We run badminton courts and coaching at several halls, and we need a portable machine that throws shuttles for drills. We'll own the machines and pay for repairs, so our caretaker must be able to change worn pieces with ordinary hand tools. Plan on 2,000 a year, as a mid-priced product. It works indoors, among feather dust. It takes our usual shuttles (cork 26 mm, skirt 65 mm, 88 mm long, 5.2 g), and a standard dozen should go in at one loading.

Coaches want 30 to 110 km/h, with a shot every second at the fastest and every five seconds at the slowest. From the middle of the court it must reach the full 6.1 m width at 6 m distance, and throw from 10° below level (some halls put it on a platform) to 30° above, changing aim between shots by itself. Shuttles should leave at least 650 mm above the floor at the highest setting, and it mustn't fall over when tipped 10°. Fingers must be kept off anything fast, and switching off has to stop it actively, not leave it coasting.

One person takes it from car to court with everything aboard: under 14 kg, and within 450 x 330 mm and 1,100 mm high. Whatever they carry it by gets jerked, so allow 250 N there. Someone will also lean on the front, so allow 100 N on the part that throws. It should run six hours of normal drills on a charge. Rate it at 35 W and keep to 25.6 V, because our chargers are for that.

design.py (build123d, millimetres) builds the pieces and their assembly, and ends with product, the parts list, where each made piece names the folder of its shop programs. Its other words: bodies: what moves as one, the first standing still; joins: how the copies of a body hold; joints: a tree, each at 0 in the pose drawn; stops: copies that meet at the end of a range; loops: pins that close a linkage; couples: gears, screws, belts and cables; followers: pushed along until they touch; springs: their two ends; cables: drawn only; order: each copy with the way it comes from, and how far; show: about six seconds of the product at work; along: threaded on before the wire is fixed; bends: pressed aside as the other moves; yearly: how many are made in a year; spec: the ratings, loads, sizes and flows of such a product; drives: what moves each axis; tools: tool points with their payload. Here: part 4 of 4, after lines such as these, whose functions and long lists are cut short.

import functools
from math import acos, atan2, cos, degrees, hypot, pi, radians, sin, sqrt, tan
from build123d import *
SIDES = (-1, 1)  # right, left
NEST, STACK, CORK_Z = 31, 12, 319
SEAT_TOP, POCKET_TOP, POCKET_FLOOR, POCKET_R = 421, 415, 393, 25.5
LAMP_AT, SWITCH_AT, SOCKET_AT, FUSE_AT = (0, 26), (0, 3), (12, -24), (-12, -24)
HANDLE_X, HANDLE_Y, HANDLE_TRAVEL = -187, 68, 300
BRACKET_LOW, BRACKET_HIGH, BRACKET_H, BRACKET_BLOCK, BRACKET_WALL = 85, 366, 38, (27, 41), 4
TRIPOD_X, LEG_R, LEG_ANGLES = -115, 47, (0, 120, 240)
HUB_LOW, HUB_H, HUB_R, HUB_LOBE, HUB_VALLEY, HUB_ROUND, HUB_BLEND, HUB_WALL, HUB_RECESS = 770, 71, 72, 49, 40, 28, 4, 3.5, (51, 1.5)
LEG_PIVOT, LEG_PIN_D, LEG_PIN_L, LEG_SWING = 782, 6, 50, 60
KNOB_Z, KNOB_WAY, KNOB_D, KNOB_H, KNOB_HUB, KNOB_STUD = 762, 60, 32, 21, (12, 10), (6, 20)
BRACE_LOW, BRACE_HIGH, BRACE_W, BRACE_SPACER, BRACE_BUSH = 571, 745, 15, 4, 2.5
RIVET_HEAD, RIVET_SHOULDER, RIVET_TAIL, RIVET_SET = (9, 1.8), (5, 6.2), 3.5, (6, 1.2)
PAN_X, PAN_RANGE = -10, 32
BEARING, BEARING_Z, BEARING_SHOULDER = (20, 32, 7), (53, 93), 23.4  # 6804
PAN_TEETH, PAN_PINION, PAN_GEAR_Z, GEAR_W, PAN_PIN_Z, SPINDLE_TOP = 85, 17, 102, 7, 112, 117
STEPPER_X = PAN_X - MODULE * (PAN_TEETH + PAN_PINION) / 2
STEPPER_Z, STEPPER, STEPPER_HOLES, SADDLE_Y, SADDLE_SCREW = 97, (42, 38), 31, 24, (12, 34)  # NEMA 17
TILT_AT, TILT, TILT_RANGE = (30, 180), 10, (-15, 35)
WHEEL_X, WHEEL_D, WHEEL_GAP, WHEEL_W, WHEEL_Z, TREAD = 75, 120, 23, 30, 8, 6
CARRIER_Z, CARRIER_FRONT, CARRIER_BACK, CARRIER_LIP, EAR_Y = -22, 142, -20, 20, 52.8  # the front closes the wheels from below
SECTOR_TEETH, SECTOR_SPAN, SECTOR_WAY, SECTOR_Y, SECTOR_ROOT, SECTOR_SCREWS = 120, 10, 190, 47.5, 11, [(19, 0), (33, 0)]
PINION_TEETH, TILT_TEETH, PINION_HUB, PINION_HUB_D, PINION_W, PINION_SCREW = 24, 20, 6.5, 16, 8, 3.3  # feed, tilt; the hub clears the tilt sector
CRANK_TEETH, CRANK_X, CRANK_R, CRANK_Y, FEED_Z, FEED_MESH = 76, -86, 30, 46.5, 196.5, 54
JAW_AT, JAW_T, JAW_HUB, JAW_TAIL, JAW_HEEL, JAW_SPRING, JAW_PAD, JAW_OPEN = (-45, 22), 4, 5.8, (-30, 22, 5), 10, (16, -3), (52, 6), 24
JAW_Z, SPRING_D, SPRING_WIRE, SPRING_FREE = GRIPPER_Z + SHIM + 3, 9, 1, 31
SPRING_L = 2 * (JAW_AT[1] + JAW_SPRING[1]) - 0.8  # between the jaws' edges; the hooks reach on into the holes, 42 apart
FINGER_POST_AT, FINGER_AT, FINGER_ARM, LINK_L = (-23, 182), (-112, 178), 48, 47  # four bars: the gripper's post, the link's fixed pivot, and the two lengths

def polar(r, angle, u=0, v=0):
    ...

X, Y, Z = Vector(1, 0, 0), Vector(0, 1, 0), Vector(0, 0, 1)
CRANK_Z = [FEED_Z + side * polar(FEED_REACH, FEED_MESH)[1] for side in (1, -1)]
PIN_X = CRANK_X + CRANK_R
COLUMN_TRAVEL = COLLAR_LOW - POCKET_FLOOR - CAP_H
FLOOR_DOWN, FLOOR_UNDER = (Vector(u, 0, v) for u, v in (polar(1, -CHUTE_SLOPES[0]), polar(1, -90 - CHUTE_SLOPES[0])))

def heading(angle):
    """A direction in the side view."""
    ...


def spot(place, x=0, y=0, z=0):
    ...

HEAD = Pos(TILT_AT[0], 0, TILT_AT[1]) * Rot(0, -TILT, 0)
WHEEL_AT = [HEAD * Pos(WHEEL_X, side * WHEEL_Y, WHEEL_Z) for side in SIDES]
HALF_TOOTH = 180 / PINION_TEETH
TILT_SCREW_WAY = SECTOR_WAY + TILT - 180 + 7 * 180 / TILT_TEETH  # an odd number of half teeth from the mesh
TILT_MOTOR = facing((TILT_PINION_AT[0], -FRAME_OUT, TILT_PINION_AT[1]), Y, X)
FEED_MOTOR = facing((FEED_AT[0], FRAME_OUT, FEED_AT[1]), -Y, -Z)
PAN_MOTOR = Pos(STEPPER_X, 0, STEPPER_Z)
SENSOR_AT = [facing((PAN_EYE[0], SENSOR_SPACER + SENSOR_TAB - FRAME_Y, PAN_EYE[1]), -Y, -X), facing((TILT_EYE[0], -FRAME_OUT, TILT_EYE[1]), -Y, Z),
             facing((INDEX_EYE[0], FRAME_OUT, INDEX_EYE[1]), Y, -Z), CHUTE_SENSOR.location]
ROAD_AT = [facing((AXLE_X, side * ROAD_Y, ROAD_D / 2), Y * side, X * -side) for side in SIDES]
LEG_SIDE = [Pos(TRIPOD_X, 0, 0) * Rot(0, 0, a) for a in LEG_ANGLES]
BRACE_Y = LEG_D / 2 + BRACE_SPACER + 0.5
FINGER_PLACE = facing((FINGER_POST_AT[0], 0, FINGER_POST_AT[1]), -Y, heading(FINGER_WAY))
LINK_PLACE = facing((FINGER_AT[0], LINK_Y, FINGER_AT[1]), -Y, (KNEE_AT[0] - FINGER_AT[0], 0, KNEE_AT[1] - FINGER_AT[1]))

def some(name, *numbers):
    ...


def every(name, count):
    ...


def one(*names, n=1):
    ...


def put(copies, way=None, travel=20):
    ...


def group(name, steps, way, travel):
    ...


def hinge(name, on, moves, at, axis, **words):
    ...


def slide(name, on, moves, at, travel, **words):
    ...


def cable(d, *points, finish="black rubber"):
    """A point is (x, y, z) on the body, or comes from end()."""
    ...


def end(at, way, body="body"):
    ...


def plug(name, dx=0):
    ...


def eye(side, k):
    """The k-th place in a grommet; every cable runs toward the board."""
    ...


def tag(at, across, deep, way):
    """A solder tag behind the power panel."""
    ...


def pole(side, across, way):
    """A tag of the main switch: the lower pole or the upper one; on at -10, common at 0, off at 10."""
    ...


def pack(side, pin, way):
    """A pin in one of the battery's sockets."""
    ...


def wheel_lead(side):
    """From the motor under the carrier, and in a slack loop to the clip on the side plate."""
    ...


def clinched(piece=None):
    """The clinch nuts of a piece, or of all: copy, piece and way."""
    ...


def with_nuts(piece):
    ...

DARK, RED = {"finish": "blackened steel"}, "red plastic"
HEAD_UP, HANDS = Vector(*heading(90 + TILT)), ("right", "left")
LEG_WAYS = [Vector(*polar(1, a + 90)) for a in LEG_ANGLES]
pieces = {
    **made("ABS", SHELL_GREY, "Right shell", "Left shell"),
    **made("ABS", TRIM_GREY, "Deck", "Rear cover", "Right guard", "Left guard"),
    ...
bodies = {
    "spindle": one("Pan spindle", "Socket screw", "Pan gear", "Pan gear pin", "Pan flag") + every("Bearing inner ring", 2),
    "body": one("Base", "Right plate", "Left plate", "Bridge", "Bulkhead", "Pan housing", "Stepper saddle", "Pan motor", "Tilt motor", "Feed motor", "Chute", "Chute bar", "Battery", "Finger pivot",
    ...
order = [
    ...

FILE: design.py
    *group("right side", [
        *with_nuts("Right plate"), put(every("Board standoff", 4), Y), put(["Pivot bush-1"], Y), put(["Grommet-1"], -Y), put(["Cable clip-1"], -Y), put(["Ramp-1"], Y), put(some("Ramp screw", 1, 2), -Y),
        put(["Finger standoff-1"], Y), put(["Standoff screw-1"], -Y),
        put(one("Tilt motor", "Tilt shaft"), -Y), put(every("Gear motor screw", 4), Y), put(["Tilt pinion-1"], Y), put(["Pinion screw-1"], heading(TILT_SCREW_WAY)),
        put(["Pan sensor spacer-1"], Y), put(["Sensor-1"], Y), put(["Pan sensor screw-1"], Y), put(["Sensor-2"], -Y), put(["Sensor screw-1"], -Y),
        put(["Finger link-1"], Y), put(["Finger pivot-1"], Y, 30),
        *group("finger", [put(["Finger post-1"]), put(["Finger-1"], -Y), put(["Finger pin-1"], -Y, 25)], Y, 20), put(["Link washer-1"], Y), put(["Link screw-1"], Y)], Z, 70),
    put(some("Plate screw", 1, 2), -Z),
    *group("feeder", [
        *with_nuts("Left plate"), put(["Pivot bush-2"], -Y), put(["Grommet-2"], Y), put(["Cable clip-2"], Y), put(["Ramp-2"], -Y), put(some("Ramp screw", 3, 4), Y),
        put(one("Feed motor", "Feed shaft"), Y), put(some("Gear motor screw", 5, 6, 7, 8), -Y), put(["Feed pinion-1"], -Y), put(["Pinion screw-2"], heading(90 + HALF_TOOTH)),
        *group("upper crank", [put(["Crank gear-1"]), put(["Crank pin-1"], Y, 25)], -Y, 30), *group("lower crank", [put(["Crank gear-2"]), put(["Crank pin-2"], Y, 25)], -Y, 30),
        put(every("Crank screw", 2), -Y, 30), put(every("Crank nut", 2), Y), put(every("Crank pin shim", 2), -Y),
        *group("gripper", [
            put(["Gripper-1"]), put(every("Jaw shim", 2), Z), put(every("Jaw", 2), Z), put(every("Jaw screw", 2), Z), put(every("Jaw nut", 2), -Z),
            put(every("Jaw pad", 2), Z), put(every("Pad screw", 2), -Z), put(["Jaw spring-1"], Z)], -Y, 30),
        put(every("Crank pin nut", 2), -Y), put(["Sensor-3"], Y), put(["Sensor screw-2"], Y)], Z, 320),
    put(some("Plate screw", 3, 4), -Z), put(["Post screw-1"], Y, 30),
    *group("chute", [*with_nuts("Bulkhead"), put(["Chute-1"], X), put(every("Chute screw", 2), -X), put(["Sensor-4"], FLOOR_UNDER), put(["Chute sensor screw-1"], FLOOR_UNDER), put(["Chute bar-1"], X),
                     put(["Bar screw-1"], -Y), put(["Bar screw-2"], Y), put(["Bar nut-1"], Y, 10), put(["Bar nut-2"], -Y, 10)], X, 100),
    put(some("Bulkhead screw", 1, 2), -Y), put(some("Bulkhead screw", 3, 4), Y),
    *group("bridge", with_nuts("Bridge"), Z, 25), put(some("Bridge screw", 1, 2), -Y), put(some("Bridge screw", 3, 4), Y),
    *group("head", [
        put(["Carrier-1"]), put(["Stop nut-1"], -Y), put(every("Sector stud", 2), -Y), put(["Tilt sector-1"], Y), put(every("Sector nut", 2), Y), put(["Tilt flag-1"], -Y),
        put(["Tongue-1"], HEAD_UP), put(every("Tongue screw", 2), -HEAD_UP),
        *[put(one("Launch motor", "Launch shaft", n=n), -HEAD_UP, 45) for n in (1, 2)], put(every("Launch motor screw", 4), HEAD_UP), put(every("Motor sleeve", 2), -HEAD_UP, 110),
        *[step for n, hand in enumerate(HANDS, 1) for step in group(f"{hand} wheel", [put(one("Wheel core", n=n)), put(one("Tread", n=n), HEAD_UP, 35)], HEAD_UP, 40)],
        put(every("Wheel screw", 2), heading(TILT)), put(one("Right guard", "Left guard"), HEAD_UP, 60), put(every("Guard screw", 6), -HEAD_UP)], heading(TILT), 120),
    put(every("Pivot nut", 2), Z, 110), put(["Pivot screw-1"], -Y, 30), put(["Pivot screw-2"], Y, 30), put(["Tilt stop-1"], Y),
    put(["Board-1"], -Y), put(every("Board screw", 4), -Y), put(every("Foot", 2), -Z), put(every("Foot nut", 2), Z),
    put(["Left shell-1"], Y, 80), put(["Shell screw-2"], Y),
    # The panel is wired on the bench. Its slack leads plug into the battery as the cover goes on, and into the board while the right side is open.
    *group("rear cover", [
        put(["Rear cover-1"]),
        *group("power panel", [put(["Power panel-1"]), put(one("Main switch", "Power lamp", "Charge socket", "Fuse holder"), -X, 35), put(every("Panel nut", 3), X, 30)], X, 30),
        put(every("Panel screw", 2), X)], -X, 40),
    put(some("Cover screw", 3, 4), -X), put(["Right shell-1"], -Y, 80), put(["Shell screw-1"], -Y), put(some("Cover screw", 1, 2), -X), put(["Deck-1"], Z, 70), put(every("Deck screw", 3), Z, 40),
    put(["Axle-1"], -Y, 260),
    *[step for n, side in enumerate(SIDES, 1) for step in (*group(f"road wheel {n}", [put(one("Road hub", n=n)), put(one("Tyre", n=n), Y * side, 30)], Y * side, 40),
                                                           put(one("Axle washer", n=n), Y * side), put(one("Axle screw", n=n), Y * side))],
    *group("handle", [
        put(["Handle bracket-1"]),
        *[step for n in (1, 2) for step in group(f"handle leg {n}", [put(one("Inner tube", n=n)), put(one("Slider", n=n), -Z, 45), put(some("Slider pin", 2 * n - 1, 2 * n), -Y, 30)], -Z, 380)],
        put(every("Snap button", 2), Z, 340), put(["Grip-1"], Z, 40), put(every("Grip rivet", 2), -X), put(every("Outer tube", 2), -Z, 50), put(["Handle bracket-2"], -Z, 45)], -X, 40),
    put(every("Bracket screw", 4), -X, 40),
    *group("tripod", [
        put(["Tripod hub-1"]), put(["Collar-1"], -Z, 75), put(["Collar pin-1"], -X),
        *[step for n, way in enumerate(LEG_WAYS, 1) for step in (
            *group(f"leg {n}", [
                put(one("Leg", n=n)), put(one("Leg cap", n=n), -Z, 55),
                {"group": f"brace {n}", "steps": [put(one("Brace", n=n)), *(put(one(name, n=n), -way) for name in ("Brace washer", "Brace spacer", "Brace rivet"))]},
                {"put": [f"@brace {n}"], "path": [list(Z * -RIVET_HEAD[0]), list(way * 20)]}], -Z, 40),
            put(one("Leg pin", n=n), way, 55), put(one("Brace bush", n=n), way),
            {"put": one("Brace screw", n=n), "path": [list(way * 7), list(way * 20 + way.cross(Z) * 5)]})],
        *group("column", [put(["Column-1"]), put(["Column cap-1"], -Z, 55), put(["Column plug-1"], Z)], -Z, 200), put(one("Column screw", "Column knob"), (*polar(1, KNOB_WAY), 0))], Z, 40),
    put(["Waiting shuttle-1"], Z, 60), put(["Tube-1"], Z, 40), *[put([shuttle], Z, 700) for shuttle in every("Shuttle", STACK)],
]

product = {
    "name": "Portable badminton shuttle launcher",
    "yearly": 2000,
    "pieces": pieces,
    "bodies": bodies,
    "joins": [
        *[[f"Bearing inner ring-{n}", "Pan spindle-1", "press"] for n in (1, 2)],
        ["Bearing outer ring-1", "Pan housing-1", "glue"], ["Pan gear pin-1", "Pan spindle-1", "press"], ["Pivot bush-1", "Right plate-1", "press"], ["Pivot bush-2", "Left plate-1", "press"],
        *[[standoff, "Right plate-1", "press"] for standoff in every("Board standoff", 4)], *[[copy, f"{piece}-1", "press"] for copy, piece, _ in clinched()],
        *[[stud, "Carrier-1", "press"] for stud in every("Sector stud", 2)], *[[cushion, "Battery-1", "glue"] for cushion in every("Battery cushion", 2)],
        ["Stop nut-1", "Carrier-1", "press"], ["Pan flag-1", "Pan gear-1", "glue"], ["Tilt flag-1", "Tilt sector-1", "glue"],
        ["Cable clip-1", "Right plate-1", "glue"], ["Cable clip-2", "Left plate-1", "glue"], ["Main switch-1", "Power panel-1", "snap"],
        *[[*one(a, b, n=n), how] for n in (1, 2) for a, b, how in (("Motor sleeve", "Launch motor", "glue"), ("Tread", "Wheel core", "overmould"), ("Tyre", "Road hub", "overmould"))],
        *[[pin, f"Inner tube-{n}", "press"] for n in (1, 2) for pin in some("Slider pin", 2 * n - 1, 2 * n)], *[[*one("Brace rivet", "Brace", n=n), "stake"] for n in (1, 2, 3)],
        ["Column cap-1", "Column-1", "press"], ["Column plug-1", "Column-1", "press"], ["Collar pin-1", "Collar-1", "press"],
        *[[*one("Leg cap", "Leg", n=n), "press"] for n in (1, 2, 3)], *[[pin, "Tripod hub-1", "press"] for pin in every("Leg pin", 3)],
        ["Tube-1", "Deck-1", "rests"], ["Shuttle-1", "Deck-1", "rests"], *[[*some("Shuttle", n + 1, n), "rests"] for n in range(1, STACK)], ["Waiting shuttle-1", "Chute-1", "rests"],
    ],
    "joints": [
        hinge("pan", "spindle", "body", (PAN_X, 0, BEARING_Z[0]), Z, range=[-PAN_RANGE, PAN_RANGE], lifted=True),
        hinge("pan pinion", "body", "pan pinion", spot(PAN_MOTOR), Z),
        hinge("tilt", "body", "head", spot(HEAD), -Y, range=[limit - TILT for limit in TILT_RANGE]),
        hinge("tilt pinion", "body", "tilt pinion", spot(TILT_MOTOR), -Y),
        *[hinge(f"{hand} wheel", "head", f"{hand} wheel", spot(place), HEAD_UP * side) for hand, side, place in zip(HANDS, SIDES, WHEEL_AT)],
        hinge("feed", "body", "upper crank", (CRANK_X, CRANK_Y, CRANK_Z[0]), Y),
        hinge("feed pinion", "body", "feed pinion", spot(FEED_MOTOR), Y),
        hinge("lower crank", "body", "lower crank", (CRANK_X, CRANK_Y, CRANK_Z[1]), Y),
        hinge("gripper", "upper crank", "gripper", (PIN_X, CRANK_Y, CRANK_Z[0]), Y),
        hinge("finger", "gripper", "finger", spot(FINGER_PLACE), Y),
        hinge("link", "body", "link", spot(LINK_PLACE), Y),
        *[hinge(f"{hand} jaw", "gripper", f"{hand} jaw", (JAW_AT[0], side * JAW_AT[1], JAW_Z), Z * side, range=[0, JAW_OPEN]) for hand, side in zip(HANDS, SIDES)],
        *[hinge(f"{hand} road wheel", "body", f"{hand} road wheel", spot(place), Y) for hand, place in zip(HANDS, ROAD_AT)],
        # Drawn out, the buttons stand on the upper bracket until a thumb presses them in. Lower down they rub in the outer tubes; on the way up, the ramps under its guides press them in.
        slide("handle", "body", "handle", (HANDLE_X, HANDLE_Y, BRACKET_HIGH), [-HANDLE_TRAVEL, 0], holds_by=["Snap button-1", "Outer tube-1"]),
        slide("tripod", "body", "column", (TRIPOD_X, 0, POCKET_FLOOR), [0, 650], comes_out=True),
        slide("height", "column", "hub", (TRIPOD_X, 0, HUB_LOW), [-COLUMN_TRAVEL, 0], after={"tripod": 650}, comes_out=True, holds_by=["Column screw-1", "Column-1"]),
        *[hinge(f"leg {n}", "hub", f"leg {n}", spot(place, LEG_R, 0, LEG_PIVOT), -way, range=[0, LEG_SWING], after={"tripod": 650}, holds_by=one("Brace spacer", "Leg", n=n))
          for n, (place, way) in enumerate(zip(LEG_SIDE, LEG_WAYS), 1)],
        *[hinge(f"brace {n}", "hub", f"brace {n}", spot(place, 0, BRACE_Y, BRACE_HIGH), way) for n, (place, way) in enumerate(zip(LEG_SIDE, LEG_WAYS), 1)],
    ],
    "stops": [{"joint": "handle", "at": 0, "between": ["Slider-1", "Handle bracket-1"]}, {"joint": "handle", "at": -HANDLE_TRAVEL, "between": ["Grip-1", "Handle bracket-1"]},
              *[{"joint": f"leg {n}", "at": LEG_SWING, "between": [f"Leg-{n}", "Tripod hub-1"]} for n in (1, 2, 3)],
              {"joint": "height", "at": -COLUMN_TRAVEL, "between": ["Collar-1", "Column cap-1"]},
              *[{"joint": f"{hand} jaw", "at": 0, "between": [f"Jaw-{n}", "Gripper-1"]} for n, hand in enumerate(HANDS, 1)]],
    "loops": [{"between": ["gripper", "lower crank"], "at": [PIN_X, CRANK_Y, CRANK_Z[1]], "axis": list(Y)},
              {"between": ["finger", "link"], "at": spot(FINGER_PLACE, FINGER_ARM), "axis": list(Y)},
              *[{"type": "slot", "between": [f"leg {n}", f"brace {n}"], "at": spot(place, LEG_R, BRACE_Y, BRACE_LOW), "axis": list(way), "along": list(Z)}
                for n, (place, way) in enumerate(zip(LEG_SIDE, LEG_WAYS), 1)]],
    "couples": [{"follows": "pan pinion", "drive": "pan", "ratio": PAN_TEETH / PAN_PINION, "between": ["Pan pinion-1", "Pan gear-1"]},
                {"follows": "tilt pinion", "drive": "tilt", "ratio": -SECTOR_TEETH / TILT_TEETH, "between": ["Tilt pinion-1", "Tilt sector-1"]},
                {"follows": "feed pinion", "drive": "feed", "ratio": -CRANK_TEETH / PINION_TEETH, "between": ["Feed pinion-1", "Crank gear-1"]},
                {"follows": "lower crank", "drive": "feed pinion", "ratio": -PINION_TEETH / CRANK_TEETH, "between": ["Crank gear-2", "Feed pinion-1"]}],
    "followers": [{"joint": f"{hand} jaw", "between": one("Jaw", "Ramp", n=n), "toward": -1} for n, hand in enumerate(HANDS, 1)],
    "springs": [{"copy": "Jaw spring-1", **{hook: [f"{hand} jaw", [JAW_AT[0] + JAW_SPRING[0], side * SPRING_L / 2, JAW_Z]] for hook, hand, side in zip(("from", "to"), HANDS, SIDES)}}],
    "bends": [[button, piece] for n, button in enumerate(every("Snap button", 2), 1) for piece in ("Handle bracket-1", f"Outer tube-{n}", f"Inner tube-{n}")],
    "drives": [{"joint": "pan", "by": one("Pan motor", "Pan shaft"), "rated": 1.7, "peak": 2, "speed": 90},
               {"joint": "tilt", "by": one("Tilt motor", "Tilt shaft"), "rated": 5.4, "peak": 10.8, "speed": 50},
               *[{"joint": f"{hand} wheel", "by": one("Launch motor", "Launch shaft", n=n), "rated": 0.05, "peak": 0.06, "speed": 34800} for n, hand in enumerate(HANDS, 1)],
               {"joint": "feed", "by": one("Feed motor", "Feed shaft"), "rated": 0.85, "peak": 1.4, "speed": 490}],
    "tools": [{"on": "Carrier-1", "at": spot(HEAD, WHEEL_X, 0, WHEEL_Z), "payload_kg": 0.0052}],
    # Motor rail: 25.6 V from the battery by the 10 A fuse and the switch's lower pole (0.6 A mean over a drill, 1.4 A at the rated 35 W, 9 A with every motor at its limit).
    # Logic rail: 25.6 V by the upper pole and a 1 A fuse on the board, for the lamp and the 3.3 V 1 A converter. Charging: 29.2 V 2 A into the pack's own fused socket.
    # Launch motors: a DRV8871 each, 2 A limit, 5 cores with the Hall sensor. Tilt motor: DRV8871, 1.4 A, 6 cores with the encoder. Feed motor: DRV8871, 1.4 A, 2 cores.
    # Pan motor: DRV8825, 1.7 A peak (1.2 A rms), 4 cores. Four optical sensors: 3.3 V inputs, 3 cores each.
    # The main switch is the stop: it cuts both rails apart, so the coasting wheels can't feed the controller, and lays the motor rail on a 3.3 ohm resistor that brakes them.
    "cables": [
        cable(2, pack(1, 1, Z), (-127, 42, 150), (-128, 36, 182), (-127, 22, 165), tag(FUSE_AT, -3, 26.5, -X), finish=RED),
        cable(2, tag(FUSE_AT, 3, 26.5, X), (-129, 9.5, 158), pole(-1, -10, -X), finish=RED),
        cable(2, pole(-1, -10, X), (-131, 12, 174), pole(1, -10, -X), finish=RED),
        cable(2, pole(-1, 0, X), (-128, -14, 166), (-131, -32, 178), eye(-1, 6), (-134, -80, 188), plug("supply", -6), finish=RED),
        cable(2, pole(-1, 10, X), (-131, -22, 171), eye(-1, 7), (-126, -80, 189), plug("supply", 2)),
        cable(2, pole(1, 0, X), (-128, -14, 183), eye(-1, 5), (-130, -85, 190), plug("supply", 6), finish=RED),
        cable(2, pack(1, -1, Z), (-128, 26, 138), (-127, -12, 143), (-126, -32, 165), eye(-1, 8), (-129, -78, 191), plug("supply", -2)),
        cable(1.5, tag(SOCKET_AT, -4, 18.5, X), (-131, -16, 156), (-124, -36, 158), (-125, -42, 135), pack(-1, -1, -Z), finish=RED),
        cable(1.5, tag(SOCKET_AT, 4, 18.5, X), (-134, -24, 152), (-127, -38, 151), (-126, -37, 132), pack(-1, 1, -Z)),
        cable(2.5, tag(LAMP_AT, 0, 20.5, X), (-135, -20, 194), eye(-1, 3), (-141, -81, 200), plug("lamp")),
        cable(3, end((STEPPER_X + STEPPER[0] / 2, -16, 68), (1, -1, 0.3)), (-34, -36, 84), (-56, -42, 118), (-86, -38, 146), (-120, -33, 163), eye(-1, 9), (-133, -87, 207), plug("stepper")),
        cable(3, end(spot(FEED_MOTOR, -97, -14, -16.5), (-1, 0, -1)), (-141, 73, 268), (-142, 72, 175), eye(1, 3), (-144, 30, 133), (-146, -18, 131), (-143, -34, 162), eye(-1, 4), (-143, -89, 212), plug("feed")),
        cable(2.5, end(spot(SENSOR_AT[2], 0, 0, 7), Y), end((-124, 76, 148), -X), eye(1, 7), (-135, 32, 130), (-138, -14, 126), (-137, -35, 158), eye(-1, 1), (-134, -91, 222), plug("feed index")),
        cable(2.5, end(spot(SENSOR_AT[3], 0, 0, 7), FLOOR_UNDER - Y), (-48, -31, 194), (-85, -32, 202), (-122, -34, 200), eye(-1, 2), (-137, -82, 204), (-141, -87, 250), plug("shuttle")),
        cable(3.5, end(spot(TILT_MOTOR, -97, 0, -30.5), (0.3, -1, 1)), (-120, -91, 188), plug("tilt")),
        cable(3.5, *wheel_lead(-1), (-18, -76, 189), (-42, -87, 195), plug("right wheel")),
        cable(3.5, *wheel_lead(1), (-32, 69, 174), (-62, 72, 154), (-100, 72, 132), eye(1, 5), (-140, 30, 124), (-142, -16, 121), (-140, -32, 160), eye(-1, 0), (-112, -84, 184), plug("left wheel")),
        cable(2.5, end(spot(SENSOR_AT[0], 0, 0, 7), -Y), end(spot(SENSOR_AT[0], 0, 0, 12), -Y), (-12, -76, 150), (-22, -80, 200), plug("pan home")),
        cable(2.5, end(spot(SENSOR_AT[1], 0, 0, 7), (0, -1, 1)), (-8, -80, 185), (-30, -80, 222), plug("tilt home")),
    ],
    "order": order,
    "show": [{"move": {"right wheel": 720 * k, "left wheel": 720 * k, "pan": pan, "tilt": tilt, "feed": 360 * k}, "seconds": 1.5}
             for k, (pan, tilt) in enumerate(((PAN_RANGE, 25), (0, -25), (-PAN_RANGE, 10), (0, 0)), 1)],
    "spec": {"grams": 12800, "volts": 25.6, "watts": 35, "run_hours": 6,
             "loads": [{"on": "Carrier-1", "newtons": 100, "way": list(-HEAD_UP), "at": spot(HEAD, WHEEL_X, 0, CARRIER_Z)}, {"on": "Grip-1", "newtons": 250, "way": list(Z)}]},
}
